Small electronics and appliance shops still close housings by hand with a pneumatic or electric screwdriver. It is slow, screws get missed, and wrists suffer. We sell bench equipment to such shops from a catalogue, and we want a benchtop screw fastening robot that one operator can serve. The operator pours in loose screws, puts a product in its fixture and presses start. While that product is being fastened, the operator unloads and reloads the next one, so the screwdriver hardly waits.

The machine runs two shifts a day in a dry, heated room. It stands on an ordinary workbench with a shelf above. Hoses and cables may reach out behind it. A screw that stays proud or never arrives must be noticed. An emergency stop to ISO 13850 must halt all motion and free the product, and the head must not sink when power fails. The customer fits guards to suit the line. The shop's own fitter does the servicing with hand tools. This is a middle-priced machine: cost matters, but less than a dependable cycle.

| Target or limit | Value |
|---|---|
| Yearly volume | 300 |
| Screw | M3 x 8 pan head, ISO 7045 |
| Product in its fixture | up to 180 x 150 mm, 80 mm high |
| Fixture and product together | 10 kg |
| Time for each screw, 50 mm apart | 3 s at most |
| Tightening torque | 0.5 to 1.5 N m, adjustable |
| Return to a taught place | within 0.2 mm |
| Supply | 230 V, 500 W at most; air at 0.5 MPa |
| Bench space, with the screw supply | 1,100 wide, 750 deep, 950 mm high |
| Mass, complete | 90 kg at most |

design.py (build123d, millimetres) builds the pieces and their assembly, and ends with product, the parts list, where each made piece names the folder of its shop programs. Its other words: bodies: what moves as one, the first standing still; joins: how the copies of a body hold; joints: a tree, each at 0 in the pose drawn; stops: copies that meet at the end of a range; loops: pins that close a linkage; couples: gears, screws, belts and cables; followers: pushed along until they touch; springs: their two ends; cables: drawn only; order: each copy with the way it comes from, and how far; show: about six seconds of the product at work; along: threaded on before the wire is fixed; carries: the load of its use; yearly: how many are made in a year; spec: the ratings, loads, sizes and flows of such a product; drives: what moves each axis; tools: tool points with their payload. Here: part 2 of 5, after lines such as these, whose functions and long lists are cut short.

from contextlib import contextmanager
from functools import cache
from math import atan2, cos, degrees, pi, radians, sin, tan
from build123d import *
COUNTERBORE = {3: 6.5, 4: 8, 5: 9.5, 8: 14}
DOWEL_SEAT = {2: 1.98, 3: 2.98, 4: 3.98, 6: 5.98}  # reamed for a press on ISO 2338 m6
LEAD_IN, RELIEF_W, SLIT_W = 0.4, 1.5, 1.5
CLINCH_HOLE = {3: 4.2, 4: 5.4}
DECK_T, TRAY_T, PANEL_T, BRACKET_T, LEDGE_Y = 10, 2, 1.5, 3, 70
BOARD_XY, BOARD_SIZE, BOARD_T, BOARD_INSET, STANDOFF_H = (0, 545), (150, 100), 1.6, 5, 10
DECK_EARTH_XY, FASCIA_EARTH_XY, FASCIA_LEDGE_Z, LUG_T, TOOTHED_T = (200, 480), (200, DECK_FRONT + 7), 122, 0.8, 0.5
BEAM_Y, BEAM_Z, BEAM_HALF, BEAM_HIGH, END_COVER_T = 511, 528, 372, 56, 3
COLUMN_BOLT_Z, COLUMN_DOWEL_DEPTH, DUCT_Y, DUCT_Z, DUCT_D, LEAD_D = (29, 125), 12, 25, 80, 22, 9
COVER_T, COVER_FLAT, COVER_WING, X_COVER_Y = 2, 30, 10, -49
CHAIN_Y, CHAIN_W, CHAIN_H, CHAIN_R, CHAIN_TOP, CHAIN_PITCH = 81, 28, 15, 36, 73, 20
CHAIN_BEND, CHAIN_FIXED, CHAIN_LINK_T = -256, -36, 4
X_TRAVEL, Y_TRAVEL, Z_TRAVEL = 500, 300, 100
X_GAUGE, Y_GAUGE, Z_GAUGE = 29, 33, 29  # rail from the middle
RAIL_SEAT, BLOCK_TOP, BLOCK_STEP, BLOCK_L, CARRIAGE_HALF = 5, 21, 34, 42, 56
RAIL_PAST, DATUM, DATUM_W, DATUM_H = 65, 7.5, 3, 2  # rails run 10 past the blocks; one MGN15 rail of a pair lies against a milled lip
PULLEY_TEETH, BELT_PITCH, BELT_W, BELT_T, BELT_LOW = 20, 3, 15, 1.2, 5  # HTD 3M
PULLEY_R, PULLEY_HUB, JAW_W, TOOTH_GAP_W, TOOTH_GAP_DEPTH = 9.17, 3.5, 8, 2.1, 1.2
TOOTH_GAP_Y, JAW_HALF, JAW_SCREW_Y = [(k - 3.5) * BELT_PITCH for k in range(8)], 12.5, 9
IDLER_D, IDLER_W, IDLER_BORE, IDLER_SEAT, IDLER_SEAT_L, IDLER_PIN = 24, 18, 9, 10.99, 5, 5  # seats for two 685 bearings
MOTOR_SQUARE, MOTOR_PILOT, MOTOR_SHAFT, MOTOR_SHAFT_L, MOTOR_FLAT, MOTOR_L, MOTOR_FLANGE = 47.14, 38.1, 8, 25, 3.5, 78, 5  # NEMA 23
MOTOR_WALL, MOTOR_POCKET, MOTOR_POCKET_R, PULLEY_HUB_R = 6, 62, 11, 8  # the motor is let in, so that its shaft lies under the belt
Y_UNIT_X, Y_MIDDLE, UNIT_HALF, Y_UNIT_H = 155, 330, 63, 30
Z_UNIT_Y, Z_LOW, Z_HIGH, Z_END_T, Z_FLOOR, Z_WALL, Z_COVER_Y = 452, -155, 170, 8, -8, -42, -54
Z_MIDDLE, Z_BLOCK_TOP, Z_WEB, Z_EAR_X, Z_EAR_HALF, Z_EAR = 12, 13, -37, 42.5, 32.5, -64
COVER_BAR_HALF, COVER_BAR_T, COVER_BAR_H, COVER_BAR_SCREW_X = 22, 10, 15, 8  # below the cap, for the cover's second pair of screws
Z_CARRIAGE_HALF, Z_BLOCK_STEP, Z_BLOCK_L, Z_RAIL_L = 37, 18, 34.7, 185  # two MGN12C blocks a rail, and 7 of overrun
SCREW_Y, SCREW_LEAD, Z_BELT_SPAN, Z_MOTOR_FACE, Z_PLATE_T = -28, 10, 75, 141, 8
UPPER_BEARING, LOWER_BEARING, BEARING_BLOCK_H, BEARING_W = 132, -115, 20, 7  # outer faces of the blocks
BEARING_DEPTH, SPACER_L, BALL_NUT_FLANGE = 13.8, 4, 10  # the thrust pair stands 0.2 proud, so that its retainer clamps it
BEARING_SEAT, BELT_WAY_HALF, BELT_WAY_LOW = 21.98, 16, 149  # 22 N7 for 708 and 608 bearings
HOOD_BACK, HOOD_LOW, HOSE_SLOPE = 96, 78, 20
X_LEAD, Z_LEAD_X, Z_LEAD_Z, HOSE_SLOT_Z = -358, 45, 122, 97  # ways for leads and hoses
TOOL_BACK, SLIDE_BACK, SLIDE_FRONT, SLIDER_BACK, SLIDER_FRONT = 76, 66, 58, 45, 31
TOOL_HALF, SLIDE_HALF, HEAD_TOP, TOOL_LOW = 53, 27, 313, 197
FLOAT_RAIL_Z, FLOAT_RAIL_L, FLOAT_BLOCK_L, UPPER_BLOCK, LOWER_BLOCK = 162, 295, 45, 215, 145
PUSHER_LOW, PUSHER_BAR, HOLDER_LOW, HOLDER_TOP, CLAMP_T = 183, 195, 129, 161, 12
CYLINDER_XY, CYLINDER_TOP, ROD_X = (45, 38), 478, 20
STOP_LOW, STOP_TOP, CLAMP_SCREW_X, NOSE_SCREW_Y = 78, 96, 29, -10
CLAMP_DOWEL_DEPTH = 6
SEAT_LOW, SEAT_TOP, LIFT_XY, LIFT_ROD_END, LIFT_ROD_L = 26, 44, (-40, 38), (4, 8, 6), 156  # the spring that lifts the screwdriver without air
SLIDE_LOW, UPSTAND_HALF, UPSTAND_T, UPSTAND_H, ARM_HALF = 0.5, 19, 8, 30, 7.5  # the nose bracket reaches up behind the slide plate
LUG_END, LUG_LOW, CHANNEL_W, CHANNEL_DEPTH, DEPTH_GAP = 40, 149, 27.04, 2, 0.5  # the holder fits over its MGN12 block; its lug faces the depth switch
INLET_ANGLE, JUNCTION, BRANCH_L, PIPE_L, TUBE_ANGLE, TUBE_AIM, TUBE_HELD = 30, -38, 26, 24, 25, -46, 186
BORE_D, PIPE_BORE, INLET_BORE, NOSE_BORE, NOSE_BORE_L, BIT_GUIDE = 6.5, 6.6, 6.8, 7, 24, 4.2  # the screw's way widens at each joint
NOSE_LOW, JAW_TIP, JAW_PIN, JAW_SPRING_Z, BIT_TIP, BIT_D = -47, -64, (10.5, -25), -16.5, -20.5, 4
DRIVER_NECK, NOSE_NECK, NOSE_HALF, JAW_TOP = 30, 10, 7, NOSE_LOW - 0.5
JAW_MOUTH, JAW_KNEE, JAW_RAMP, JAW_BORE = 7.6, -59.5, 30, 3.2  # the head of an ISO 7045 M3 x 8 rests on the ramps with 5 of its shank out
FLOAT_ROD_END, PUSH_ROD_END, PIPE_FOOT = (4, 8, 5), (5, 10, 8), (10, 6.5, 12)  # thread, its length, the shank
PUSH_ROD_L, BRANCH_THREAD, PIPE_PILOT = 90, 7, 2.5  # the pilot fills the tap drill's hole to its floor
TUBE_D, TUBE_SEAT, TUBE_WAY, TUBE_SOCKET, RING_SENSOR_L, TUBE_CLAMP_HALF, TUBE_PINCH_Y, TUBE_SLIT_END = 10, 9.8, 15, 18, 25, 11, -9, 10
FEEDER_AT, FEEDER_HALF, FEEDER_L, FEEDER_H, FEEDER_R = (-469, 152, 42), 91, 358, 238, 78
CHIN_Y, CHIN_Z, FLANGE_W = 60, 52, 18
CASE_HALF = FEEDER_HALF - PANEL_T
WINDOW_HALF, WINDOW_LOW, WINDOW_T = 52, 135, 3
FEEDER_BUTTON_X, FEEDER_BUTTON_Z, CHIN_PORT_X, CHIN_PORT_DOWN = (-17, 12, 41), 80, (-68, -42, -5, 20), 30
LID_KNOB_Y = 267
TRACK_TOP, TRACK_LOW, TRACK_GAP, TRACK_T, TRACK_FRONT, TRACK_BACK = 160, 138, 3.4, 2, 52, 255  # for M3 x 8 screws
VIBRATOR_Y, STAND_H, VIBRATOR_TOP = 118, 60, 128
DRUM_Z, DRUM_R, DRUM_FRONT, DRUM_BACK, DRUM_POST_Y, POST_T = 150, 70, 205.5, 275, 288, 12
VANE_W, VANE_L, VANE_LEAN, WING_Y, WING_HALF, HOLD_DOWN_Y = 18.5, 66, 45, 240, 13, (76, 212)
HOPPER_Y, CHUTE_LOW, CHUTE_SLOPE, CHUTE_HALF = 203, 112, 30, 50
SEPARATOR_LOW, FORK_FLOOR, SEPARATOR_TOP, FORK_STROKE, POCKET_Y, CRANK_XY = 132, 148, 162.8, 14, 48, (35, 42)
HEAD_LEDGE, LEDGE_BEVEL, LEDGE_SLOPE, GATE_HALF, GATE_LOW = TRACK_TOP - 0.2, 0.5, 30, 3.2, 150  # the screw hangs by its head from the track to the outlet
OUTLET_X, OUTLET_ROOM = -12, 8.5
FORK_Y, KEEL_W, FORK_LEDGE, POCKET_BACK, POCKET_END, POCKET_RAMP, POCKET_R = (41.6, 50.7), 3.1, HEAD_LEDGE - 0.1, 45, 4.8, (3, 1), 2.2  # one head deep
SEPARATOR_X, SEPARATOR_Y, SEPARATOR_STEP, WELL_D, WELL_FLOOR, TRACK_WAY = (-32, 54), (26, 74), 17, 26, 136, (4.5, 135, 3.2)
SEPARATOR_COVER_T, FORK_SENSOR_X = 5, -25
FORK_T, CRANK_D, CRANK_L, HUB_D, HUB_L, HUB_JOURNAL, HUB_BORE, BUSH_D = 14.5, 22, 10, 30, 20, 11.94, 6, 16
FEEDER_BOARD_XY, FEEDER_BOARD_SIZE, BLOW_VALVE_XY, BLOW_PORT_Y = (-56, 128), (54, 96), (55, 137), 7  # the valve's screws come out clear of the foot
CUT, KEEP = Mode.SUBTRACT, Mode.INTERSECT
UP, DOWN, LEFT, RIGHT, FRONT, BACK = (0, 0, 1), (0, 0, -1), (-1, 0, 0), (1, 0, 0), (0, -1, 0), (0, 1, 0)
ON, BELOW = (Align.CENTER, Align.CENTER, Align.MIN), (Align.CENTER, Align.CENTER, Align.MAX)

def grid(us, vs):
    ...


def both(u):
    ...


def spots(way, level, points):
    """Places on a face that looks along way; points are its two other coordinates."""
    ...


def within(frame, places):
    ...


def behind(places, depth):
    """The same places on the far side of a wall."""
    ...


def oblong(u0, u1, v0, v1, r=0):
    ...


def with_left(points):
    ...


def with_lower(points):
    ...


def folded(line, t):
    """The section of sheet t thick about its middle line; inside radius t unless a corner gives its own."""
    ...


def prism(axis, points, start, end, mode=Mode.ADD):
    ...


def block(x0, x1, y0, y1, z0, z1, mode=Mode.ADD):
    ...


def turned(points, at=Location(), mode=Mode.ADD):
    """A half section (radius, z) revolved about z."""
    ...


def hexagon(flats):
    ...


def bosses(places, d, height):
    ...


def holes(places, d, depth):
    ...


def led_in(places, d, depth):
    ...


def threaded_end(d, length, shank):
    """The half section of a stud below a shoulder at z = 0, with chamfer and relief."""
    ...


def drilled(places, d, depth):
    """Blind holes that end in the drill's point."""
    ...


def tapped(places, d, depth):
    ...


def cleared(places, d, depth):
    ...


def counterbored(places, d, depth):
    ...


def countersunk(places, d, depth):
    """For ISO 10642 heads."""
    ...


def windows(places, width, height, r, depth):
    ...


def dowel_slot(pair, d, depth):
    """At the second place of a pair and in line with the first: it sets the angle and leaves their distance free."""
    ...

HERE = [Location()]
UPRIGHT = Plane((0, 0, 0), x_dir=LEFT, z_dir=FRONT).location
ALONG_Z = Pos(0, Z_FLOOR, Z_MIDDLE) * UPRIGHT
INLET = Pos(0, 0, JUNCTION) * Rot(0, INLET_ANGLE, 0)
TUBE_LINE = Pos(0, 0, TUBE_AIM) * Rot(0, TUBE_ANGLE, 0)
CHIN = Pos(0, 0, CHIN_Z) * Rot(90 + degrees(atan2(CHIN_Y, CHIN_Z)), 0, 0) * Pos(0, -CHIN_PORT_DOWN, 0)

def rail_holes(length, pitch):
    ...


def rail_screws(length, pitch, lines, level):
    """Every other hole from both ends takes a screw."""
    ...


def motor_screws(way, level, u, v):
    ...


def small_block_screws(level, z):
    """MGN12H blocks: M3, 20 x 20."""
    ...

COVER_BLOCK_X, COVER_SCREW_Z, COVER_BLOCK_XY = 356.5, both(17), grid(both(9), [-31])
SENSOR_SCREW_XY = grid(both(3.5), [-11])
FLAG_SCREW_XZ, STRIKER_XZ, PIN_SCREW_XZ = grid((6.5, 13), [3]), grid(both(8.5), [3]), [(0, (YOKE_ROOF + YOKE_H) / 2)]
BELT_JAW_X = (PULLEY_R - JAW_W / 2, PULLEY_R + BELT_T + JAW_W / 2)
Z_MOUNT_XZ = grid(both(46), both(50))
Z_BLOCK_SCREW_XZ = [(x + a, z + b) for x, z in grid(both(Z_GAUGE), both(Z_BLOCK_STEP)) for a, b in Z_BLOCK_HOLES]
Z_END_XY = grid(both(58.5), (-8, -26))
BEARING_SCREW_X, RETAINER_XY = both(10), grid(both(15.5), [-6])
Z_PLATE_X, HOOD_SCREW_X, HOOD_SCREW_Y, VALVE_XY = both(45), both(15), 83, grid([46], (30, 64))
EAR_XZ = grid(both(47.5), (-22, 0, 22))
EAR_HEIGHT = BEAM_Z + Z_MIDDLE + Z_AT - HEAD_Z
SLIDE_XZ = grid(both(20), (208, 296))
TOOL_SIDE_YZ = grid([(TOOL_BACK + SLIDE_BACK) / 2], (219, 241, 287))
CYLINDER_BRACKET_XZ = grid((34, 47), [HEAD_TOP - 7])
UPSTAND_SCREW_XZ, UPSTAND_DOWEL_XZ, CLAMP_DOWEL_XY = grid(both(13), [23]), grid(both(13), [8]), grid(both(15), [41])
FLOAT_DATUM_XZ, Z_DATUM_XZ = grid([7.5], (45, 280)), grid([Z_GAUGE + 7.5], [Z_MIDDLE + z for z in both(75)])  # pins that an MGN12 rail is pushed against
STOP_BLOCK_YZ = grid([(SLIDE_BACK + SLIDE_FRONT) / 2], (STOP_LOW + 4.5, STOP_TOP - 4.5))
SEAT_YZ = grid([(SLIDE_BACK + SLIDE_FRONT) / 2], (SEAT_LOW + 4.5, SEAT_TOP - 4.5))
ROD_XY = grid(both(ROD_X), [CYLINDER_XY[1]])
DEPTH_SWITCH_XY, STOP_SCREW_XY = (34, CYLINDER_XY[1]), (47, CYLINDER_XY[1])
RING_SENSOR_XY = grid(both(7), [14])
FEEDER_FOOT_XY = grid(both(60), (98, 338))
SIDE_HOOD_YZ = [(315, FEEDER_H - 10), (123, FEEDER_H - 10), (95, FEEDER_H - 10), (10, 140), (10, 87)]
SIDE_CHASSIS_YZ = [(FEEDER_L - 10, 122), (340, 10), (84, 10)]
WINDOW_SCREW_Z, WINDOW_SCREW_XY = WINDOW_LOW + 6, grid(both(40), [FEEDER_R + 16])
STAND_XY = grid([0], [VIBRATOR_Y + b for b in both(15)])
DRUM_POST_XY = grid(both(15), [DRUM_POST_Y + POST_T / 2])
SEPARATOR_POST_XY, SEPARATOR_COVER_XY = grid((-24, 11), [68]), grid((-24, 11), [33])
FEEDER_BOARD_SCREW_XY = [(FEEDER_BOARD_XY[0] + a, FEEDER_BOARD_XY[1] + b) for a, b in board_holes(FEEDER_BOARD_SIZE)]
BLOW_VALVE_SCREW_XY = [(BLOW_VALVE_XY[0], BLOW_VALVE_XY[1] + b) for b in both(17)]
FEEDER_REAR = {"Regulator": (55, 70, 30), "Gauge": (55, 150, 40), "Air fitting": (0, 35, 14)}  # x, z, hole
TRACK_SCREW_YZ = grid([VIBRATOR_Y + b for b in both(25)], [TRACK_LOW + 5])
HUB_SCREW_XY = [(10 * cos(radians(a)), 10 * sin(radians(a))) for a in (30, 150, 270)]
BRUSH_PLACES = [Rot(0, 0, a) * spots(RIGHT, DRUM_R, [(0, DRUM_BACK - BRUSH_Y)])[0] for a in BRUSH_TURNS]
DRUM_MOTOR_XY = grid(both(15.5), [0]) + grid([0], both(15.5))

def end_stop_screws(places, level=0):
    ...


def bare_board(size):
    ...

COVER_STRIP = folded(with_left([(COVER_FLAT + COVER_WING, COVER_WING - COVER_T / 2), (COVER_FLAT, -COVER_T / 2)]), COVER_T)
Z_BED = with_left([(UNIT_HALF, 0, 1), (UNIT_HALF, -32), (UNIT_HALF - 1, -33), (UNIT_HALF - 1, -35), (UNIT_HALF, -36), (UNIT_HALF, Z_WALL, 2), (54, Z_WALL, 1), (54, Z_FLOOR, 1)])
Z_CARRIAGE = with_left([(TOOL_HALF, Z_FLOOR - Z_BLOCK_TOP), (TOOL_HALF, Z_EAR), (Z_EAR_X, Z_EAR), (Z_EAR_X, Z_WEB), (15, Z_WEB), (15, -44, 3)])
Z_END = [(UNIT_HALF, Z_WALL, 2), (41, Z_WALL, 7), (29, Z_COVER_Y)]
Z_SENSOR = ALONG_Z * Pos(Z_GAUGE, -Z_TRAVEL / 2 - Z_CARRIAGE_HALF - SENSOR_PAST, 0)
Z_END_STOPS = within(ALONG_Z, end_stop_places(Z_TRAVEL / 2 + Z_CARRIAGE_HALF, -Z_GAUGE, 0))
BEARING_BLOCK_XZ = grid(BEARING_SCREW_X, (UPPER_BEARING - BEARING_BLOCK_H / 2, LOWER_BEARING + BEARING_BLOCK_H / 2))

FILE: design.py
Z_PLATE_Z, Z_MOTOR_Y, Z_MOTOR_HOLE = Z_MOTOR_FACE + Z_PLATE_T / 2, SCREW_Y + Z_BELT_SPAN, MOTOR_PILOT + 1.1
CHAIN_MOVING_XY = grid([3], [BEAM_Y + CHAIN_Y - Z_UNIT_Y + b for b in both(7)])


@cache
def make_z_bed():
    with BuildPart() as bed:
        prism("z", Z_BED, Z_LOW, Z_HIGH)
        holes(within(ALONG_Z, rail_screws(Z_RAIL_L, 25, both(Z_GAUGE), 0)) + within(Z_SENSOR, spots(UP, 0, SENSOR_SCREW_XY)), 3, -Z_FLOOR)
        holes(end_stop_screws(Z_END_STOPS), 4, -Z_FLOOR)
        holes(spots(FRONT, Z_FLOOR, Z_DATUM_XZ), DOWEL_SEAT[3], -Z_FLOOR)
        holes(spots(BACK, 0, [(y, -x) for x, y in grid(BELT_JAW_X, both(JAW_SCREW_Y))]), COUNTERBORE[3], -Z_FLOOR)  # the key's way to the X belt's jaws
        counterbored(spots(FRONT, Z_FLOOR, Z_MOUNT_XZ), 5, -Z_FLOOR)
        counterbored(spots(BACK, 0, BEARING_BLOCK_XZ), 4, -Z_FLOOR)
        cleared(spots(BACK, 0, grid(Z_PLATE_X, [Z_PLATE_Z])), 4, -Z_FLOOR)
        holes(spots(BACK, 0, grid(both(Z_LEAD_X), [Z_LEAD_Z])), LEAD_D, -Z_FLOOR)  # sensor and brake leads
        windows(spots(BACK, 0, [(0, Z_HIGH)]), 2 * BELT_WAY_HALF, 2 * (Z_HIGH - BELT_WAY_LOW), 5, -Z_FLOOR)
        tapped(spots(UP, Z_HIGH, Z_END_XY) + spots(DOWN, Z_LOW, Z_END_XY), 3, 8)
    return bed.part


def z_end_plate(back, way, screws_xy):
    with BuildPart() as plate:
        prism("z", with_left([(UNIT_HALF, back, 3 if back else 1), *Z_END]), *both(Z_END_T / 2))
        counterbored(spots(way, way[2] * Z_END_T / 2, screws_xy), 3, Z_END_T)
        tapped(spots(FRONT, Z_COVER_Y, grid(COVER_SCREW_Z, [0])), 3, 8)
    return plate.part


COVER_BAR_XY = grid(both(COVER_BAR_SCREW_X), [Z_COVER_Y + COVER_BAR_T / 2])


@cache
def make_z_cap():
    return z_end_plate(HOOD_BACK, UP, Z_END_XY + COVER_BAR_XY)


@cache
def make_z_foot():
    return z_end_plate(0, DOWN, Z_END_XY)


@cache
def make_cover_bar():
    with BuildPart() as bar:
        block(*both(COVER_BAR_HALF), Z_COVER_Y, Z_COVER_Y + COVER_BAR_T, -COVER_BAR_H, 0)
        holes(spots(FRONT, Z_COVER_Y, grid(COVER_SCREW_Z, [-COVER_BAR_H / 2])), 3, COVER_BAR_T)
        tapped(spots(UP, 0, COVER_BAR_XY), 3, 8)
    return bar.part


Z_COVER_XZ = grid(COVER_SCREW_Z, (Z_LOW - Z_END_T / 2, Z_HIGH - COVER_BAR_H / 2, Z_HIGH + Z_END_T / 2))


@cache
def make_z_cover():
    with BuildPart() as cover:
        prism("z", COVER_STRIP, Z_LOW - Z_END_T, Z_HIGH + Z_END_T)
        cleared(spots(BACK, 0, Z_COVER_XZ), 3, COVER_T)
    return cover.part


@cache
def make_z_carriage():
    with BuildPart() as carriage:
        prism("z", Z_CARRIAGE, *both(Z_CARRIAGE_HALF))
        for x, z in grid(both(1), both(1)):
            block(x * Z_EAR_X, x * TOOL_HALF, Z_EAR, Z_WEB, z * Z_EAR_HALF, z * Z_CARRIAGE_HALF, CUT)
        holes(spots(UP, Z_CARRIAGE_HALF, [(0, SCREW_Y)]), 18, 2 * Z_CARRIAGE_HALF)
        holes(spots(DOWN, -Z_CARRIAGE_HALF, [(0, SCREW_Y)]), 24.2, 33)  # 1210 ball nut
        tapped(spots(DOWN, -Z_CARRIAGE_HALF, grid(both(16), [SCREW_Y])), 4, 10)
        counterbored(spots(FRONT, Z_WEB, Z_BLOCK_SCREW_XZ), 3, 16)
        tapped(spots(FRONT, Z_EAR, EAR_XZ), 4, 12)
        tapped(spots(UP, Z_CARRIAGE_HALF, [(-Z_GAUGE - x, Z_FLOOR - Z_BLOCK_TOP - z) for x, z in FLAG_SCREW_XZ]), 3, 6)
    return carriage.part


@cache
def make_bearing_block():  # origin on the ball screw's axis in the outer face
    with BuildPart() as piece:
        block(-20, 20, -16, Z_FLOOR - SCREW_Y, -BEARING_BLOCK_H, 0)
        holes(HERE, 18, BEARING_BLOCK_H)
        led_in(HERE, BEARING_SEAT, BEARING_DEPTH)
        tapped(spots(UP, 0, RETAINER_XY), 3, 8)
        tapped(spots(BACK, Z_FLOOR - SCREW_Y, grid(BEARING_SCREW_X, [-BEARING_BLOCK_H / 2])), 4, 9)
    return piece.part


@cache
def make_bearing_retainer():
    with BuildPart() as plate:
        prism("z", oblong(-20, 20, -16, 16, 2), 0, 3)
        holes(spots(DOWN, 0, [(0, 0)]), 18, 3)
        cleared(spots(DOWN, 0, RETAINER_XY), 3, 3)
    return plate.part


@cache
def make_bearing_spacer():
    with BuildPart() as spacer:
        turned(oblong(4.1, 5.75, 0, SPACER_L))
    return spacer.part


@cache
def make_z_motor_plate():
    half, back = UNIT_HALF - PANEL_T, HOOD_BACK - PANEL_T
    with BuildPart() as plate:
        prism("z", with_left([(half, 0), (half, back, 4)]), *both(Z_PLATE_T / 2))
        led_in(spots(DOWN, -Z_PLATE_T / 2, [(0, Z_MOTOR_Y)]), Z_MOTOR_HOLE, Z_PLATE_T)  # NEMA 23, with play to tension the belt
        holes(motor_screws(UP, Z_PLATE_T / 2, 0, Z_MOTOR_Y), 4, Z_PLATE_T)
        holes(spots(UP, Z_PLATE_T / 2, VALVE_XY), 3, Z_PLATE_T)
        tapped(spots(FRONT, 0, grid(Z_PLATE_X, [0])), 4, 10)
        tapped(spots(BACK, back, grid(HOOD_SCREW_X, [0])) + spots(LEFT, -half, [(HOOD_SCREW_Y, 0)]) + spots(RIGHT, half, [(HOOD_SCREW_Y, 0)]), 3, 8)
    return plate.part


@cache
def make_motor_hood():
    half, back = UNIT_HALF - PANEL_T / 2, HOOD_BACK - PANEL_T / 2
    with BuildPart() as hood:
        prism("z", folded(with_left([(half, 2), (half, back)]), PANEL_T), HOOD_LOW, Z_HIGH - 0.3)
        cleared(spots(BACK, HOOD_BACK, grid(HOOD_SCREW_X, [Z_PLATE_Z])), 3, PANEL_T)
        cleared(spots(LEFT, -UNIT_HALF, [(HOOD_SCREW_Y, Z_PLATE_Z)]), 3, 2 * UNIT_HALF)
        windows(spots(RIGHT, UNIT_HALF, [(Z_MOTOR_Y, HOSE_SLOT_Z)]), 32, 12, 6, PANEL_T)  # air hoses
    return hood.part


@cache
def make_chain_bracket():
    back, low = HOOD_BACK + BRACKET_T / 2, CHAIN_TOP + CHAIN_H / 2 + CHAIN_LINK_T
    with BuildPart() as bracket:
        prism("x", folded([(back, Z_PLATE_Z + 8), (back, low + BRACKET_T / 2), (BEAM_Y + CHAIN_Y + CHAIN_W / 2 - Z_UNIT_Y, low + BRACKET_T / 2)], BRACKET_T), -22, 22)
        cleared(spots(FRONT, HOOD_BACK, grid(HOOD_SCREW_X, [Z_PLATE_Z])), 3, BRACKET_T)
        cleared(spots(DOWN, low, CHAIN_MOVING_XY), 3, BRACKET_T)
    return bracket.part


# ---------------------------------------------------------------- head
@cache
def make_tool_plate():
    t = TOOL_BACK - SLIDE_BACK
    with BuildPart() as plate:
        prism("y", oblong(*both(TOOL_HALF), TOOL_LOW, HEAD_TOP, 2), SLIDE_BACK, TOOL_BACK)
        counterbored(within(Pos(0, 0, EAR_HEIGHT), spots(FRONT, SLIDE_BACK, EAR_XZ)), 4, t)
        holes(spots(FRONT, SLIDE_BACK, SLIDE_XZ), 4, t)
        counterbored(spots(BACK, TOOL_BACK, CYLINDER_BRACKET_XZ), 4, t)
        tapped(spots(LEFT, -TOOL_HALF, TOOL_SIDE_YZ) + spots(RIGHT, TOOL_HALF, TOOL_SIDE_YZ), 4, 8)
    return plate.part


FLOAT_RAIL = Pos(0, SLIDE_FRONT, FLOAT_RAIL_Z) * UPRIGHT


@cache
def make_slide_plate():
    t = SLIDE_BACK - SLIDE_FRONT
    with BuildPart() as plate:
        block(*both(SLIDE_HALF), SLIDE_FRONT, SLIDE_BACK, SLIDE_LOW, HEAD_TOP)
        counterbored(spots(FRONT, SLIDE_FRONT, SLIDE_XZ), 4, t)
        holes(within(FLOAT_RAIL, rail_screws(FLOAT_RAIL_L, 25, [0], 0)), 3, t)
        holes(spots(FRONT, SLIDE_FRONT, UPSTAND_SCREW_XZ), 4, t)
        holes(spots(FRONT, SLIDE_FRONT, UPSTAND_DOWEL_XZ + FLOAT_DATUM_XZ), DOWEL_SEAT[3], t)
        tapped(spots(RIGHT, SLIDE_HALF, STOP_BLOCK_YZ), 4, 12)
        tapped(spots(LEFT, -SLIDE_HALF, SEAT_YZ), 4, 12)
    return plate.part


@cache
def make_cylinder_bracket():
    with BuildPart() as bracket:
        prism("z", [(SLIDE_HALF + 1, SLIDE_BACK), (SLIDE_HALF + 1, 50), (35, 28, 4), (55, 28, 4), (55, SLIDE_BACK)], HEAD_TOP - 14, HEAD_TOP)
        holes(spots(UP, HEAD_TOP, [CYLINDER_XY]), 10, 14)  # M10 x 1 cylinder nose
        tapped(spots(BACK, SLIDE_BACK, CYLINDER_BRACKET_XZ), 4, 12)
    return bracket.part


@cache
def make_pusher():
    with BuildPart() as pusher:
        prism("y", [(-48, PUSHER_LOW), (51, PUSHER_LOW), (51, PUSHER_BAR), (14.5, PUSHER_BAR), (14.5, UPPER_BLOCK + 18), (-14.5, UPPER_BLOCK + 18), (-14.5, PUSHER_BAR), (-48, PUSHER_BAR)], SLIDER_FRONT, SLIDER_BACK)
        counterbored(small_block_screws(SLIDER_FRONT, UPPER_BLOCK), 3, SLIDER_BACK - SLIDER_FRONT)
        holes(spots(UP, PUSHER_BAR, ROD_XY), 5.2, PUSHER_BAR - PUSHER_LOW)
        holes(spots(UP, PUSHER_BAR, [CYLINDER_XY]), 5, PUSHER_BAR - PUSHER_LOW)
        cleared(spots(UP, PUSHER_BAR, [LIFT_XY]), 6, PUSHER_BAR - PUSHER_LOW)  # slides along the lift spring's rod
    return pusher.part


@cache
def make_driver_holder():
    back = SLIDER_BACK + CHANNEL_DEPTH
    with BuildPart() as holder:
        prism("y", [(-26, HOLDER_LOW), (26, HOLDER_LOW), (26, LUG_LOW), (LUG_END, LUG_LOW), (LUG_END, HOLDER_TOP), (-26, HOLDER_TOP)], SLIDER_FRONT, back)
        block(*both(CHANNEL_W / 2), SLIDER_BACK, back, HOLDER_LOW, HOLDER_TOP, CUT)
        counterbored(small_block_screws(SLIDER_FRONT, LOWER_BLOCK), 3, SLIDER_BACK - SLIDER_FRONT)
        tapped(spots(UP, HOLDER_TOP, ROD_XY) + spots(DOWN, HOLDER_LOW, ROD_XY), 4, 10)
        drilled(spots(DOWN, HOLDER_LOW, CLAMP_DOWEL_XY), DOWEL_SEAT[3], 6)
        holes(spots(UP, HOLDER_TOP, [(0, CYLINDER_XY[1])]), DOWEL_SEAT[6], HOLDER_TOP - HOLDER_LOW)  # the pin that ends the float
        countersunk(spots(DOWN, LUG_LOW, [DEPTH_SWITCH_XY]), 4, 3)  # a steel screw's head is the depth switch's target
        holes(spots(DOWN, LUG_LOW, [DEPTH_SWITCH_XY]), 4, HOLDER_TOP - LUG_LOW)
    return holder.part


@cache
def make_driver_clamp():
    pins = spots(UP, 0, CLAMP_DOWEL_XY)
    with BuildPart() as clamp:
        prism("z", [(-26, SLIDER_BACK), (-26, 28), (-21, 20, 7), (-21, -21, 20), (13, -21, 12), (21, -8, 4.5), (34, -8, 2), (34, 8, 2), (21, 8, 4.5), (21, 20, 7), (26, 28), (26, SLIDER_BACK)], -CLAMP_T, 0)
        led_in(HERE, DRIVER_NECK, CLAMP_T)
        block(0, 35, *both(SLIT_W / 2), -CLAMP_T, 0, CUT)
        counterbored(spots(DOWN, -CLAMP_T, ROD_XY), 4, CLAMP_T)
        drilled(pins[:1], 3, CLAMP_DOWEL_DEPTH)
        dowel_slot(pins, 3, CLAMP_DOWEL_DEPTH)
        cleared(spots(FRONT, -12, [(CLAMP_SCREW_X, -CLAMP_T / 2)]), 4, 12)
        holes(spots(FRONT, 0, [(CLAMP_SCREW_X, -CLAMP_T / 2)]), 4, 10)
    return clamp.part


@cache
def make_float_rod():
    end = [(0, -FLOAT_ROD_END[1]), *threaded_end(*FLOAT_ROD_END)]
    with BuildPart() as rod:
        turned(end + [(r, PUSHER_BAR - HOLDER_TOP - z) for r, z in reversed(end)])
    return rod.part


@cache
def make_push_rod():
    with BuildPart() as rod:
        turned([(0, -PUSH_ROD_END[1]), *threaded_end(*PUSH_ROD_END), (PUSH_ROD_END[2] / 2, PUSH_ROD_L), (0, PUSH_ROD_L)])
        tapped(spots(UP, PUSH_ROD_L, [(0, 0)]), *PUSH_ROD_END[:2])
    return rod.part


FLOAT_SPRING = {"wire": 0.9, "outer": 9, "active_coils": 9, "free_length": 29, "fitted_length": PUSHER_LOW - HOLDER_TOP}
LIFT_SPRING = {"wire": 1.1, "outer": 10, "active_coils": 70, "free_length": 214, "fitted_length": PUSHER_LOW - SEAT_TOP}
JAW_SPRING = {"wire": 0.5, "outer": 3, "active_coils": 6, "free_length": 7.4, "fitted_length": 6}


def coil(wire, outer, fitted_length, **_):
    with BuildPart() as spring:
        turned(oblong(outer / 2 - wire, outer / 2, 0, fitted_length))
    return spring.part


@cache
def make_float_spring():
    return coil(**FLOAT_SPRING)


@cache
def make_lift_spring():
    return coil(**LIFT_SPRING)


@cache
def make_jaw_spring():
    return coil(**JAW_SPRING)


@cache
def make_stop_block():
    with BuildPart() as stop:
        block(SLIDE_HALF, 52, SLIDER_FRONT, SLIDE_BACK + 2, STOP_LOW, STOP_TOP)
        counterbored(spots(RIGHT, 52, STOP_BLOCK_YZ), 4, 52 - SLIDE_HALF)
        holes(spots(UP, STOP_TOP, [STOP_SCREW_XY]), 5, STOP_TOP - STOP_LOW)
        holes(spots(UP, STOP_TOP, [DEPTH_SWITCH_XY]), 8, STOP_TOP - STOP_LOW)  # M8 x 1 sensor
    return stop.part


@cache
def make_spring_seat():
    with BuildPart() as seat:
        block(-52, -SLIDE_HALF, SLIDER_FRONT, SLIDE_BACK + 2, SEAT_LOW, SEAT_TOP)
        counterbored(spots(LEFT, -52, SEAT_YZ), 4, 52 - SLIDE_HALF)
        tapped(spots(UP, SEAT_TOP, [LIFT_XY]), 4, 10)
    return seat.part


@cache
def make_lift_rod():  # keeps the long spring from buckling
    r = LIFT_ROD_END[2] / 2
    with BuildPart() as rod:
        turned([(0, -LIFT_ROD_END[1]), *threaded_end(*LIFT_ROD_END), (r, LIFT_ROD_L - LEAD_IN), (r - LEAD_IN, LIFT_ROD_L), (0, LIFT_ROD_L)])
    return rod.part


@cache
def make_nose_bracket():
    back = SLIDE_BACK + UPSTAND_T
    pins = spots(BACK, back, UPSTAND_DOWEL_XZ)
    with BuildPart() as bracket:
        prism("z", with_left([(ARM_HALF, -16, 2), (ARM_HALF, 50, 7), (SLIDE_HALF, 50, 3), (SLIDE_HALF, SLIDE_BACK), (UPSTAND_HALF, back)]), -CLAMP_T, 0)
        block(*both(UPSTAND_HALF), SLIDE_BACK, back, 0, UPSTAND_H)
        led_in(behind(HERE, CLAMP_T), NOSE_NECK, CLAMP_T)
        block(*both(SLIT_W / 2), -17, 0, -CLAMP_T, 0, CUT)
        cleared(spots(BACK, back, UPSTAND_SCREW_XZ), 4, UPSTAND_T)
        holes(pins[:1], 3, UPSTAND_T)
        dowel_slot(pins, 3, UPSTAND_T)
        cleared(spots(LEFT, -ARM_HALF, [(NOSE_SCREW_Y, -CLAMP_T / 2)]), 4, ARM_HALF)
        holes(spots(LEFT, 0, [(NOSE_SCREW_Y, -CLAMP_T / 2)]), 4, ARM_HALF)
    return bracket.part


def on_line(line, along, across):
    """(x, z) of a point given along and across a leaning axis."""
    p = (line * Pos(across, 0, along)).position
    return p.X, p.Z


@cache
def make_nose_body():
    corner, slant = on_line(INLET, BRANCH_L, 7), tan(radians(INLET_ANGLE))
    with BuildPart() as nose:
        prism("y", [(-8.5, NOSE_LOW), (8.5, NOSE_LOW), (8.5, corner[1] - (corner[0] - 8.5) / slant, 5), corner, (corner[0] + (corner[1] + CLAMP_T) / slant, -CLAMP_T), (-8.5, -CLAMP_T)], *both(NOSE_HALF))
        for s in both(1):
            block(s * 5.2, s * 8.5, -14, 14, JAW_PIN[1] - 4, JAW_PIN[1] + 4)
        bosses(spots(UP, -CLAMP_T, [(0, 0)]), NOSE_NECK - 0.04, CLAMP_T)
        holes(HERE, BIT_GUIDE, -NOSE_LOW)
        drilled(spots(DOWN, NOSE_LOW, [(0, 0)]), NOSE_BORE, NOSE_BORE_L)
        drilled([INLET * Pos(0, 0, BRANCH_L)], INLET_BORE, BRANCH_L)
        tapped([INLET * Pos(0, 0, BRANCH_L)], 10, BRANCH_THREAD)
        holes(spots(RIGHT, 8.5, grid(both(JAW_PIN[0]), [JAW_PIN[1]])), DOWEL_SEAT[2], 17)
        holes(spots(FRONT, -NOSE_HALF, [(0, JAW_SPRING_Z)]) + spots(BACK, NOSE_HALF, [(0, JAW_SPRING_Z)]), 3.4, 2)
    return nose.part


@cache
def make_jaw():
    top, bore, mouth, knee = JAW_TOP, BORE_D / 2, JAW_MOUTH / 2, Pos(0, 0, JAW_KNEE)
    with BuildPart() as jaw:
        prism("x", [(8, -13), (13.5, -13, 2), (13.5, -44, 10), (3.2, JAW_TIP), (0, JAW_TIP), (0, top), (8, top, 2.2)], -5, 5)
        holes(spots(UP, top, [(0, 0)]), BORE_D, top - JAW_KNEE)
        with Locations(knee):
            Sphere(bore, rotation=(0, 90, 0), mode=CUT)
        holes([knee * Rot(-JAW_RAMP, 0, 0)], BORE_D, 10)  # the ramp faces up and inwards, against the way the jaw opens
        holes(spots(UP, top, [(0, 0)]), JAW_BORE, top - JAW_TIP)
        with Locations((0, 0, top)):
            Cone(bore, mouth, (mouth - bore) / tan(radians(30)), align=BELOW, mode=CUT)
        holes(spots(RIGHT, 5, [JAW_PIN]), 2.2, 10)
        holes(spots(FRONT, 8, [(0, JAW_SPRING_Z)]), 3.4, 3)
    return jaw.part


@cache
def make_inlet_pipe():
    r, foot, end = PIPE_BORE / 2, threaded_end(*PIPE_FOOT), -PIPE_FOOT[1] - PIPE_PILOT
    with BuildPart() as pipe:  # M10 x 1 below, a socket for the 10 mm feed tube above
        turned([(r, end), (foot[0][0], end), *foot, (PIPE_FOOT[2] / 2, PIPE_L), (r, PIPE_L)])
        led_in(spots(UP, PIPE_L, [(0, 0)]), TUBE_SEAT, TUBE_SOCKET)
    return pipe.part


@cache
def make_tube_clamp():  # locks the feed tube above the ring sensor, which wants no metal round the tube
    with BuildPart() as clamp:
        prism("z", oblong(*both(TUBE_CLAMP_HALF), -13, 19, 3), 0, CLAMP_T)
        led_in(spots(UP, CLAMP_T, [(0, 0)]), TUBE_SEAT, CLAMP_T)
        block(*both(SLIT_W / 2), -13, TUBE_SLIT_END, 0, CLAMP_T, CUT)
        cleared(spots(UP, CLAMP_T, RING_SENSOR_XY), 3, CLAMP_T)
        cleared(spots(LEFT, -TUBE_CLAMP_HALF, [(TUBE_PINCH_Y, CLAMP_T / 2)]), 3, 2 * TUBE_CLAMP_HALF)
    return clamp.part

@cache
def make_pipe_bracket():
    x, seat = TOOL_HALF + BRACKET_T / 2, TUBE_LINE * Pos(0, 0, TUBE_HELD + BRACKET_T / 2)
    on_tube = on_line(TUBE_LINE, TUBE_HELD, 0)
    knee = on_tube[1] + (on_tube[0] - x) * tan(radians(TUBE_ANGLE))
    with BuildPart() as bracket:
        prism("y", folded([(x, 250), (x, knee), on_line(TUBE_LINE, TUBE_HELD, 22)], BRACKET_T), -12, TOOL_BACK)
        prism("x", [(-13, 100), (34, 100), (34, 150, 4), (TOOL_BACK, 200, 4), (TOOL_BACK, 250, 3), (60, 250, 3), (14, 200), (-13, 200)], 0, 120, KEEP)
        with Locations(seat * Pos(-11, 14, 0)):
            Box(90, 40, 400, align=(Align.MAX, Align.MAX, Align.CENTER), mode=CUT)
        windows([seat * Pos(TUBE_WAY, 0, 0)], 3 * TUBE_WAY, TUBE_WAY, TUBE_WAY / 2, BRACKET_T)  # open, so no metal rings the tube at the sensor
        cleared(spots(LEFT, TOOL_HALF, TOOL_SIDE_YZ[:2]), 4, BRACKET_T)
        holes(within(seat, spots(UP, 0, RING_SENSOR_XY)), 3, BRACKET_T)
    return bracket.part


# ---------------------------------------------------------------- feeder
def side_flanges(axis, level, inward, start, end):
    """Folds both side edges of the panel whose outside lies at level, with a relief at each end."""
    middle = level + inward * PANEL_T / 2
    for s in both(1):
        prism(axis, oblong(s * (CASE_HALF - 4), s * FEEDER_HALF, middle - 1, middle + 1), start - 2, end + 2, CUT)
        edge = s * (CASE_HALF - PANEL_T / 2)
        prism(axis, folded([(s * (CASE_HALF - 5), middle), (edge, middle), (edge, level + inward * FLANGE_W)], PANEL_T), start, end)


@cache
def make_feeder_chassis():
    t = PANEL_T
    with BuildPart() as chassis:
        prism("x", folded([(CHIN_Y + 0.5, t / 2), (FEEDER_L - t / 2, t / 2), (FEEDER_L - t / 2, FEEDER_H)], t), *both(CASE_HALF))
        side_flanges("y", 0, 1, 70, FEEDER_L - 9)
        side_flanges("z", FEEDER_L, -1, 60, FEEDER_H - 24)
        holes(spots(RIGHT, CASE_HALF, SIDE_CHASSIS_YZ), CLINCH_HOLE[3], 2 * CASE_HALF)
        holes(spots(DOWN, 0, FEEDER_FOOT_XY), CLINCH_HOLE[4], t)
        windows(spots(DOWN, 0, STAND_XY), 4.5, 7.5, 2.25, t)  # sets the gap between track and fork
        cleared(spots(DOWN, 0, DRUM_POST_XY + SEPARATOR_POST_XY + HOPPER_FOOT_XY), 4, t)
        holes(spots(DOWN, 0, FEEDER_BOARD_SCREW_XY + BLOW_VALVE_SCREW_XY), CLINCH_HOLE[3], t)
        for x, z, d in FEEDER_REAR.values():
            holes(spots(BACK, FEEDER_L, [(x, z)]), d + 0.2, t)
    return chassis.part


@cache
def make_feeder_hood():
    t = PANEL_T
    knee = (t / 2, CHIN_Z + t / 2 * tan(atan2(CHIN_Y, CHIN_Z) / 2))
    toe = (CHIN * Pos(0, -48, -t / 2)).position
    with BuildPart() as hood:
        prism("x", folded([(FEEDER_L - t - 0.3, FEEDER_H - t / 2), (t / 2, FEEDER_H - t / 2, FEEDER_R - t), knee, (toe.Y, toe.Z)], t), *both(CASE_HALF))
        side_flanges("y", FEEDER_H, -1, FEEDER_R + 8, FEEDER_L - 24)
        side_flanges("z", 0, 1, CHIN_Z + 16, FEEDER_H - FEEDER_R - 8)
        prism("y", with_left([(4, WINDOW_LOW + 11, 3), (4, WINDOW_LOW), (WINDOW_HALF, WINDOW_LOW, 2), (WINDOW_HALF, FEEDER_H + 1)]), -1, FEEDER_R, CUT)
        holes(spots(RIGHT, CASE_HALF, SIDE_HOOD_YZ), CLINCH_HOLE[3], 2 * CASE_HALF)
        cleared(spots(FRONT, 0, [(0, WINDOW_SCREW_Z)]) + spots(UP, FEEDER_H, WINDOW_SCREW_XY), 3, t)
        holes(spots(FRONT, 0, grid(FEEDER_BUTTON_X, [FEEDER_BUTTON_Z])), 16.2, t)
        for x, d in zip(CHIN_PORT_X, (16.2, 14.2, 16, 16)):
            holes([CHIN * Pos(x, 0, 0)], d, t)
        windows(spots(UP, FEEDER_H, [(0, HOPPER_Y - 18)]), 80, 32, 5, t)  # filling hole
        holes(spots(UP, FEEDER_H, [(0, LID_KNOB_Y)]), CLINCH_HOLE[4], t)
    return hood.part


@cache
def make_feeder_side():
    with BuildPart() as side:
        prism("x", [(CHIN_Y, 0, 3), (FEEDER_L, 0, 3), (FEEDER_L, FEEDER_H, 3), (0, FEEDER_H, FEEDER_R), (0, CHIN_Z, 3)], 0, PANEL_T)
        cleared(spots(LEFT, 0, SIDE_HOOD_YZ + SIDE_CHASSIS_YZ + [(94, 143)]), 3, PANEL_T)
        holes(spots(LEFT, 0, [(79, 86)]), 6.5, PANEL_T)
        windows(spots(LEFT, 0, grid([208], range(134, 185, 10))), 88, 2, 1, PANEL_T)
    return side.part


@cache
def make_feeder_window():
    inset = PANEL_T + WINDOW_T / 2
    with BuildPart() as window:
        prism("x", folded([(FEEDER_R + 26, FEEDER_H - inset), (inset, FEEDER_H - inset, FEEDER_R - PANEL_T - WINDOW_T), (inset, WINDOW_LOW - 8)], WINDOW_T), *both(WINDOW_HALF + 8))
        cleared(spots(FRONT, PANEL_T, [(0, WINDOW_SCREW_Z)]) + spots(UP, FEEDER_H - PANEL_T, WINDOW_SCREW_XY), 3, WINDOW_T)
    return window.part


@cache
def make_feeder_lid():
    with BuildPart() as lid:
        prism("z", with_left([(48, -114, 6), (48, -50, 6), (14, 14, 8)]), 0, PANEL_T)
        cleared(spots(DOWN, 0, [(0, 0)]), 4, PANEL_T)
    return lid.part


HOPPER_FOOT_XY = grid(both(40), [HOPPER_Y + 13])


@cache
def make_hopper_wall():
    t = PANEL_T
    with BuildPart() as wall:
        prism("x", folded([(HOPPER_Y + 22, 1.5 * t), (HOPPER_Y + t / 2, 1.5 * t), (HOPPER_Y + t / 2, DRUM_Z + DRUM_R + 3)], t), *both(DRUM_R + 3))
        prism("y", with_left([(CHUTE_HALF - 3, CHUTE_LOW, 3), (CHUTE_HALF - 3, DRUM_Z + 38, 12)]), HOPPER_Y, HOPPER_Y + t, CUT)
        cleared(spots(DOWN, t, HOPPER_FOOT_XY), 4, t)
    return wall.part


@cache
def make_hopper_chute():  # origin where its floor meets the wall
    lean, t, high = tan(radians(CHUTE_SLOPE)), PANEL_T, 70
    with BuildPart() as chute:
        prism("y", folded(with_left([(CHUTE_HALF, high), (CHUTE_HALF, -t / 2)]), t), -90, 0)
        prism("x", [(-0.6, -2), (-0.6, 0.6 / lean), (-high * lean, high), (-high * lean - 46, high, 3), (-46, 4), (-46, -2)], *both(CHUTE_HALF + 2), KEEP)
    return chute.part


@cache
def make_drum_shell():
    with BuildPart() as shell:
        turned(oblong(DRUM_R - PANEL_T, DRUM_R, 0, DRUM_BACK - DRUM_FRONT))
        cleared(BRUSH_PLACES, 4, 2 * PANEL_T)
    return shell.part


@cache
def make_drum_back():
    with BuildPart() as back:
        Cylinder(DRUM_R, 2, align=BELOW)
        cleared(spots(UP, 0, HUB_SCREW_XY), 3, 2)
    return back.part


@cache
def make_drum_vane():  # leans forward, so that it carries screws up over the track
    with BuildPart() as vane:
        prism("y", [(-VANE_W, 0), (0, 0), (0, VANE_L), (-VANE_W, VANE_L, 4)], *both(PANEL_T / 2))
    return vane.part


@cache
def make_drum_hub():
    r, journal = HUB_D / 2, HUB_JOURNAL / 2
    with BuildPart() as hub:
        turned([(HUB_BORE / 2, 0), (r, 0), (r, -HUB_L / 2), (journal, -HUB_L / 2), (journal, LEAD_IN - HUB_L), (journal - LEAD_IN, -HUB_L), (HUB_BORE / 2, -HUB_L)])
        holes(spots(UP, 0, HUB_SCREW_XY), 3, HUB_L / 2)
        holes(spots(BACK, r, [(0, -HUB_L / 4)]), 4, r)
    return hub.part


@cache
def make_drum_post():
    face = spots(FRONT, 0, [(0, DRUM_Z)])[0]
    with BuildPart() as post:
        block(-25, 25, 0, POST_T, PANEL_T, DRUM_Z + 25)
        led_in([face], BUSH_D, POST_T)
        counterbored(within(face, spots(UP, 0, DRUM_MOTOR_XY)), 3, POST_T)
        tapped(spots(DOWN, PANEL_T, [(x, y - DRUM_POST_Y) for x, y in DRUM_POST_XY]), 4, 10)
    return post.part


@cache
def make_vibrator_stand():
    with BuildPart() as stand:
        block(-15, 15, -40, 40, 0, STAND_H)
        tapped(spots(DOWN, 0, [(x, y - VIBRATOR_Y) for x, y in STAND_XY]) + spots(UP, STAND_H, grid([0], both(35))), 4, 10)
    return stand.part


@cache
def make_track_carrier():
    with BuildPart() as carrier:
        prism("y", with_left([(15, VIBRATOR_TOP), (15, TRACK_LOW), (TRACK_GAP / 2, TRACK_LOW), (TRACK_GAP / 2, TRACK_LOW + 10)]), -32, 32)
        counterbored(spots(UP, TRACK_LOW, grid(both(10), [0])), 4, TRACK_LOW - VIBRATOR_TOP)
        cleared(spots(RIGHT, TRACK_GAP / 2, [(y - VIBRATOR_Y, z) for y, z in TRACK_SCREW_YZ]), 3, TRACK_GAP)
    return carrier.part


TRACK_SLOT = (3.4, 5.4, 1.7)  # sets the heights of rails and strip


@cache
def make_track_rail():
    with BuildPart() as rail:
        prism("x", [(TRACK_FRONT, TRACK_LOW), (160, TRACK_LOW), (TRACK_BACK, TRACK_LOW + 10, 2), (TRACK_BACK, TRACK_TOP, 2), (TRACK_FRONT, TRACK_TOP)], 0, TRACK_T)
        windows(spots(LEFT, 0, TRACK_SCREW_YZ), *TRACK_SLOT, TRACK_T)
    return rail.part


@cache
def make_catch_wing():  # funnels falling screws into the track
    x = TRACK_GAP / 2 + TRACK_T + PANEL_T / 2
    with BuildPart() as wing:
        prism("y", folded([(x, TRACK_TOP - 10), (x, TRACK_TOP + 1), (x + 16, TRACK_TOP + 17)], PANEL_T), *both(WING_HALF))
    return wing.part


@cache
def make_hold_down_strip():  # 0.3 above the screws' heads; lying screws stop at its end, where the drum's brushes sweep them off
    x, z = TRACK_GAP / 2 + TRACK_T, TRACK_TOP + 2.4 + 0.3 + PANEL_T / 2
    with BuildPart() as strip:
        prism("y", folded([(x + PANEL_T / 2, TRACK_LOW + 0.5), (x + PANEL_T / 2, z), (-5, z)], PANEL_T), *HOLD_DOWN_Y)
        windows(spots(LEFT, x, TRACK_SCREW_YZ), *TRACK_SLOT, PANEL_T)
    return strip.part


@cache
def make_separator_post():
    with BuildPart() as post:
        block(-32, 18, 62, 62 + POST_T, PANEL_T, SEPARATOR_LOW)
        tapped(spots(DOWN, PANEL_T, SEPARATOR_POST_XY) + spots(UP, SEPARATOR_LOW, SEPARATOR_POST_XY), 4, 11)
    return post.part


FORK_WAY_Y, TRACK_WAY_END = (FORK_Y[0] - 0.15, FORK_Y[1] + 0.15), TRACK_FRONT - 0.4
KEEL_Y, KEEL_WAY_Y = ([POCKET_Y + y for y in both(w / 2)] for w in (KEEL_W, TRACK_GAP))
OUTLET_XY = [(OUTLET_X, POCKET_Y)]
FORK_MOTOR_XY = [(CRANK_XY[0] + a, CRANK_XY[1]) for a in both(8.5)]


@cache
def make_separator_body():
    far, near = KEEL_WAY_Y
    with BuildPart() as body:
        block(*SEPARATOR_X, *SEPARATOR_Y, SEPARATOR_LOW, SEPARATOR_TOP)
        block(*SEPARATOR_X, *FORK_WAY_Y, HEAD_LEDGE, SEPARATOR_TOP, CUT)
        prism("x", [(near, HEAD_LEDGE), (near, FORK_FLOOR), (far, FORK_FLOOR), (far, HEAD_LEDGE - LEDGE_BEVEL), (far - LEDGE_BEVEL / tan(radians(LEDGE_SLOPE)), HEAD_LEDGE)], *SEPARATOR_X, CUT)
        block(*both(TRACK_GAP / 2), POCKET_Y, TRACK_FRONT, GATE_LOW, SEPARATOR_TOP, CUT)
        block(*both(GATE_HALF), POCKET_Y, TRACK_FRONT, HEAD_LEDGE, SEPARATOR_TOP, CUT)
        block(SEPARATOR_STEP, SEPARATOR_X[1], *SEPARATOR_Y, FORK_FLOOR, SEPARATOR_TOP, CUT)
        prism("y", with_left([TRACK_WAY, (TRACK_WAY[0], SEPARATOR_TOP)]), TRACK_WAY_END, SEPARATOR_Y[1], CUT)
        holes(spots(UP, FORK_FLOOR, [CRANK_XY]), WELL_D, FORK_FLOOR - WELL_FLOOR)
        holes(spots(DOWN, SEPARATOR_LOW, [CRANK_XY]), 7.2, 4)
        countersunk(spots(UP, WELL_FLOOR, FORK_MOTOR_XY), 3, 4)
        holes(spots(FRONT, SEPARATOR_Y[0], [(CRANK_XY[0], SEPARATOR_LOW + 10)]), 4.5, 6)  # for the crank's key
        holes(spots(UP, SEPARATOR_TOP, OUTLET_XY), OUTLET_ROOM, SEPARATOR_TOP - HEAD_LEDGE)
        led_in(spots(UP, HEAD_LEDGE, OUTLET_XY), BORE_D, HEAD_LEDGE - SEPARATOR_LOW)
        tapped(spots(DOWN, SEPARATOR_LOW, OUTLET_XY), 10, 8)
        cleared(spots(UP, SEPARATOR_TOP, SEPARATOR_POST_XY), 4, SEPARATOR_TOP - SEPARATOR_LOW)
        tapped(spots(UP, SEPARATOR_TOP, SEPARATOR_COVER_XY), 4, 9)
    return body.part


@cache
def make_separator_fork():  # its bar takes one head and shuts out the next; its keel keeps the shank upright and the air in
    slot, bar, ledge = CRANK_XY[0] + FORK_STROKE / 2, TRACK_TOP - FORK_FLOOR, FORK_LEDGE - FORK_FLOOR
    yoke = [(slot - 7, CRANK_XY[1] - 14, 2), (slot + 7, CRANK_XY[1] - 14, 2), (slot + 7, CRANK_XY[1] + 16, 2), (slot - 7, CRANK_XY[1] + 16, 2)]
    with BuildPart() as fork:
        for (y0, y1), low, high in ((KEEL_Y, 0, bar), (FORK_Y, bar, FORK_T)):
            prism("z", [(-14, y0, 1), (slot - 7, y0, 3.5), *yoke, (slot - 7, y1, 3.5), (-14, y1, 1)], low, high)
        prism("z", [(-GATE_HALF, FORK_Y[1]), (-GATE_HALF, POCKET_BACK, POCKET_R), (POCKET_END, POCKET_BACK, POCKET_R),
                    (POCKET_END, FORK_Y[1] - POCKET_RAMP[1]), (POCKET_END + POCKET_RAMP[0], FORK_Y[1])], ledge, FORK_T, CUT)
        block(-TRACK_GAP / 2, POCKET_END, *KEEL_Y, 0, ledge, CUT)
        windows(spots(UP, FORK_T, [(slot, CRANK_XY[1])]), 4.2, FORK_STROKE + 5, 2.1, FORK_T)
    return fork.part


@cache
def make_separator_crank():
    with BuildPart() as crank:
        Cylinder(CRANK_D / 2, CRANK_L, align=ON)
        holes(spots(UP, CRANK_L, [(0, 0)]), 4, CRANK_L)
        holes(spots(UP, CRANK_L, [(FORK_STROKE / 2, 0)]), DOWEL_SEAT[4], CRANK_L)
        holes(spots(FRONT, -CRANK_D / 2, [(0, 5)]), 3, CRANK_D / 2)
    return crank.part


@cache
def make_separator_cover():
    with BuildPart() as cover:
        prism("z", oblong(SEPARATOR_X[0], SEPARATOR_STEP, *SEPARATOR_Y, 3), 0, SEPARATOR_COVER_T)
        cleared(spots(DOWN, 0, SEPARATOR_POST_XY + SEPARATOR_COVER_XY), 4, SEPARATOR_COVER_T)
        holes(spots(DOWN, 0, grid((FORK_SENSOR_X, OUTLET_X, 0), [POCKET_Y])), 5, SEPARATOR_COVER_T)  # M5: fork's sensor, air, pocket's sensor
    return cover.part


@cache
def make_feeder_board():
    return bare_board(FEEDER_BOARD_SIZE)


# ---------------------------------------------------------------- standard parts
def shank(d, length):
    tip = min(0.12 * d, 0.6)
    return [(d / 2, tip - length), (d / 2 - tip, -length), (0, -length)]


@cache
def make_cap_screw(d, length):
    r = {3: 2.75, 4: 3.5, 5: 4.25, 6: 5, 8: 6.5}[d]
    with BuildPart() as screw:
        turned([(0, d), (0.9 * r, d), (r, 0.9 * d), (r, 0), (d / 2, 0), *shank(d, length)])
        prism("z", hexagon({3: 2.5, 4: 3, 5: 4, 6: 5, 8: 6}[d]), 0.45 * d, d, CUT)
    return screw.part


@cache
def make_button_screw(d, length):
    with BuildPart() as screw:
        turned([(0, 0.55 * d), (0.42 * d, 0.55 * d), (0.75 * d, 0.35 * d), (0.95 * d, 0.08 * d), (0.95 * d, 0), (d / 2, 0), *shank(d, length)])
        prism("z", hexagon(0.5 * d + 0.5), 0.22 * d, d, CUT)
    return screw.part


@cache
def make_flat_screw(d, length):
    with BuildPart() as screw:
        turned([(0, 0), (1.12 * d, 0), (d / 2, -0.62 * d), *shank(d, length)])
        prism("z", hexagon(0.5 * d + 0.5), -0.44 * d, 0, CUT)
    return screw.part


@cache
def make_set_screw(d, length):
    with BuildPart() as screw:
        turned([(0, 0), (d / 2, 0), *shank(d, length)])
        prism("z", hexagon(d / 2), -0.39 * length, 0, CUT)
    return screw.part


@cache
def make_hexagon_screw(d, length):
    with BuildPart() as screw:
        turned([(0, 0), (d / 2, 0), *shank(d, length)])
        prism("z", hexagon(1.6 * d), 0, 0.7 * d)
    return screw.part


def nut(d, flats, height):
    with BuildPart() as piece:
        prism("z", hexagon(flats), 0, height)
        holes(spots(DOWN, 0, [(0, 0)]), d, height)
    return piece.part


def round_part(points):
    with BuildPart() as piece:
        turned(points)
    return piece.part


def ring(bore, outside, width):
    return round_part(oblong(bore / 2, outside / 2, 0, width))


@cache
def make_nut(d):
    return nut(d, *{3: (5.5, 2.4), 4: (7, 3.2), 5: (8, 4.7)}[d])


@cache
def make_panel_nut(d):
    return nut(d, d + 4, 3)


@cache
def make_bearing_nut():
    with BuildPart() as piece:
        prism("z", oblong(*both(7), *both(7), 3), 0, 6.5)
        holes(spots(DOWN, 0, [(0, 0)]), 8, 6.5)
    return piece.part


@cache
def make_locknut(d):
    return nut(d, *{3: (5.5, 4), 4: (7, 5)}[d])


@cache
def make_washer():
    return ring(4.3, 9, 0.8)


@cache
def make_toothed_washer():
    return ring(4.3, 8, TOOTHED_T)


@cache
def make_shim():
    return ring(5.05, 6.8, 0.5)


@cache
def make_dowel(d, length):
    return round_part([(0, 0), (0.4 * d, 0), (d / 2, 0.1 * d), (d / 2, length - 0.1 * d), (0.4 * d, length), (0, length)])


@cache
def make_clinch_nut(d):
    r, body = CLINCH_HOLE[d] / 2, {3: 3.15, 4: 3.95}[d]
    return round_part([(d / 2, -0.9), (r, -0.9), (r, 0), (body, 0), (body, d / 2), (d / 2, d / 2)])


@cache
def make_standoff():
    return ring(3, CLINCH_HOLE[3], STANDOFF_H)


@cache
def make_earth_stud():
    return round_part([(0, 0), (2, 0), (2, 11.5), (1.55, 12), (0, 12)])


@cache
def make_earth_lug():
    with BuildPart() as lug:
        turned(oblong(2.15, 4, 0, LUG_T))
        block(3, 16, -2, 2, 0, LUG_T)
        block(8, 16, -2, 2, 0, 3.5)
    return lug.part


@cache
def make_idler_inner_ring():
    return ring(5, 6.9, 5)


@cache
def make_idler_outer_ring():
    return ring(7.2, 11, 5)


@cache
def make_lower_inner_ring():
    return ring(8, 12.5, BEARING_W)


@cache
def make_lower_outer_ring():
    return ring(13, 22, BEARING_W)


make_thrust_inner_ring, make_thrust_outer_ring = make_lower_inner_ring, make_lower_outer_ring


# ---------------------------------------------------------------- bought units: guides and drives
def profile_rail(width, height, length, pitch):
    with BuildPart() as rail:
        prism("y", with_left([(width / 2, 0), (width / 2, height - 4), (width / 2 - 1.2, height - 2.8), (width / 2, height - 1.6), (width / 2, height)]), *both(length / 2))
        places = spots(UP, height, grid([0], rail_holes(length, pitch)))
        holes(places, 3.5, height)
        holes(places, 6, 4.5)
    return rail.part


def guide_block(rail_w, rail_h, width, height, length, across, along, thread_depth):
    side = rail_w / 2 + 0.03
    with BuildPart() as piece:
        block(*both(width / 2), *both(length / 2 - 7), rail_h - 5.5, height)
        block(*both(width / 2 - 0.4), *both(length / 2), rail_h - 5.5, height - 0.5)
        prism("y", with_left([(side, 0), (side, rail_h - 4), (side - 1.2, rail_h - 2.8), (side, rail_h - 1.6), (side, rail_h + 0.03)]), *both(length), CUT)
        holes(spots(UP, height, grid(both(across / 2), both(along / 2))), 3, thread_depth)
    return piece.part


@cache
def make_x_rail():
    return profile_rail(15, 10, X_TRAVEL + 2 * RAIL_PAST, 40)


@cache
def make_y_rail():
    return profile_rail(15, 10, Y_TRAVEL + 2 * RAIL_PAST, 40)


@cache
def make_z_rail():
    return profile_rail(12, 8, Z_RAIL_L, 25)


@cache
def make_float_rail():
    return profile_rail(12, 8, FLOAT_RAIL_L, 25)


@cache
def make_guide_block():
    return guide_block(15, 10, 32, BLOCK_TOP - RAIL_SEAT, BLOCK_L, 25, 20, 4)


@cache
def make_small_guide_block():
    return guide_block(12, 8, 27, Z_BLOCK_TOP, FLOAT_BLOCK_L, 20, 20, 3.5)


@cache
def make_z_guide_block():
    return guide_block(12, 8, 27, Z_BLOCK_TOP, Z_BLOCK_L, 20, 15, 3.5)


@cache
def make_stepper_motor():
    with BuildPart() as motor:
        prism("z", oblong(*both(28.5), *both(28.5), 4), -56, 0)
        windows(spots(UP, -MOTOR_FLANGE, grid(both(29), both(29))), 20, 20, 4.5, 56)
        prism("z", oblong(*both(22), *both(22), 12), -MOTOR_L, -56)  # encoder
        bosses(HERE, MOTOR_PILOT, 1.6)
        holes(motor_screws(UP, 0, 0, 0), 5, MOTOR_FLANGE)
        holes(spots(UP, 1.6, [(0, 0)]), MOTOR_SHAFT + 0.06, 52)
    return motor.part


def flatted_shaft(d, flat, start, flat_from, end):
    with BuildPart() as shaft:
        turned([(0, start), (d / 2, start), (d / 2, end - 0.4), (d / 2 - 0.4, end), (0, end)])
        block(-d, d, -d, -flat, flat_from, end, CUT)
    return shaft.part


@cache
def make_stepper_shaft():
    return flatted_shaft(MOTOR_SHAFT, MOTOR_FLAT, -50.4, 3, MOTOR_SHAFT_L)


def belt_grooves(top):
    with Locations((0, 0, top)), PolarLocations(PULLEY_R - 0.3, PULLEY_TEETH):
        Cylinder(0.95, BELT_W + 1, align=BELOW, mode=CUT)


@cache
def make_idler():
    end, seat = IDLER_W / 2, IDLER_SEAT / 2
    with BuildPart() as idler:
        turned(with_lower([(IDLER_BORE / 2, end - IDLER_SEAT_L), (seat, end - IDLER_SEAT_L), (seat, end - LEAD_IN), (seat + LEAD_IN, end),
                           (IDLER_D / 2, end), (IDLER_D / 2, end - 1), (PULLEY_R, end - 1)]))
        belt_grooves(end - 1)
    return idler.part


def timing_pulley(bore):
    top = BELT_LOW + BELT_W + 0.5
    with BuildPart() as pulley:
        turned([(bore / 2, -PULLEY_HUB), (PULLEY_HUB_R, -PULLEY_HUB), (PULLEY_HUB_R, PULLEY_HUB), (12, PULLEY_HUB), (12, BELT_LOW - 0.5), (PULLEY_R, BELT_LOW - 0.5),
                (PULLEY_R, top), (12, top), (12, top + 1), (bore / 2, top + 1)])
        belt_grooves(top)
        holes(PULLEY_SCREWS, 4, PULLEY_HUB_R - 2)
    return pulley.part


PULLEY_SCREWS = spots(FRONT, -PULLEY_HUB_R, [(0, 0)]) + spots(LEFT, -PULLEY_HUB_R, [(0, 0)])


@cache
def make_pulley():
    return timing_pulley(MOTOR_SHAFT)
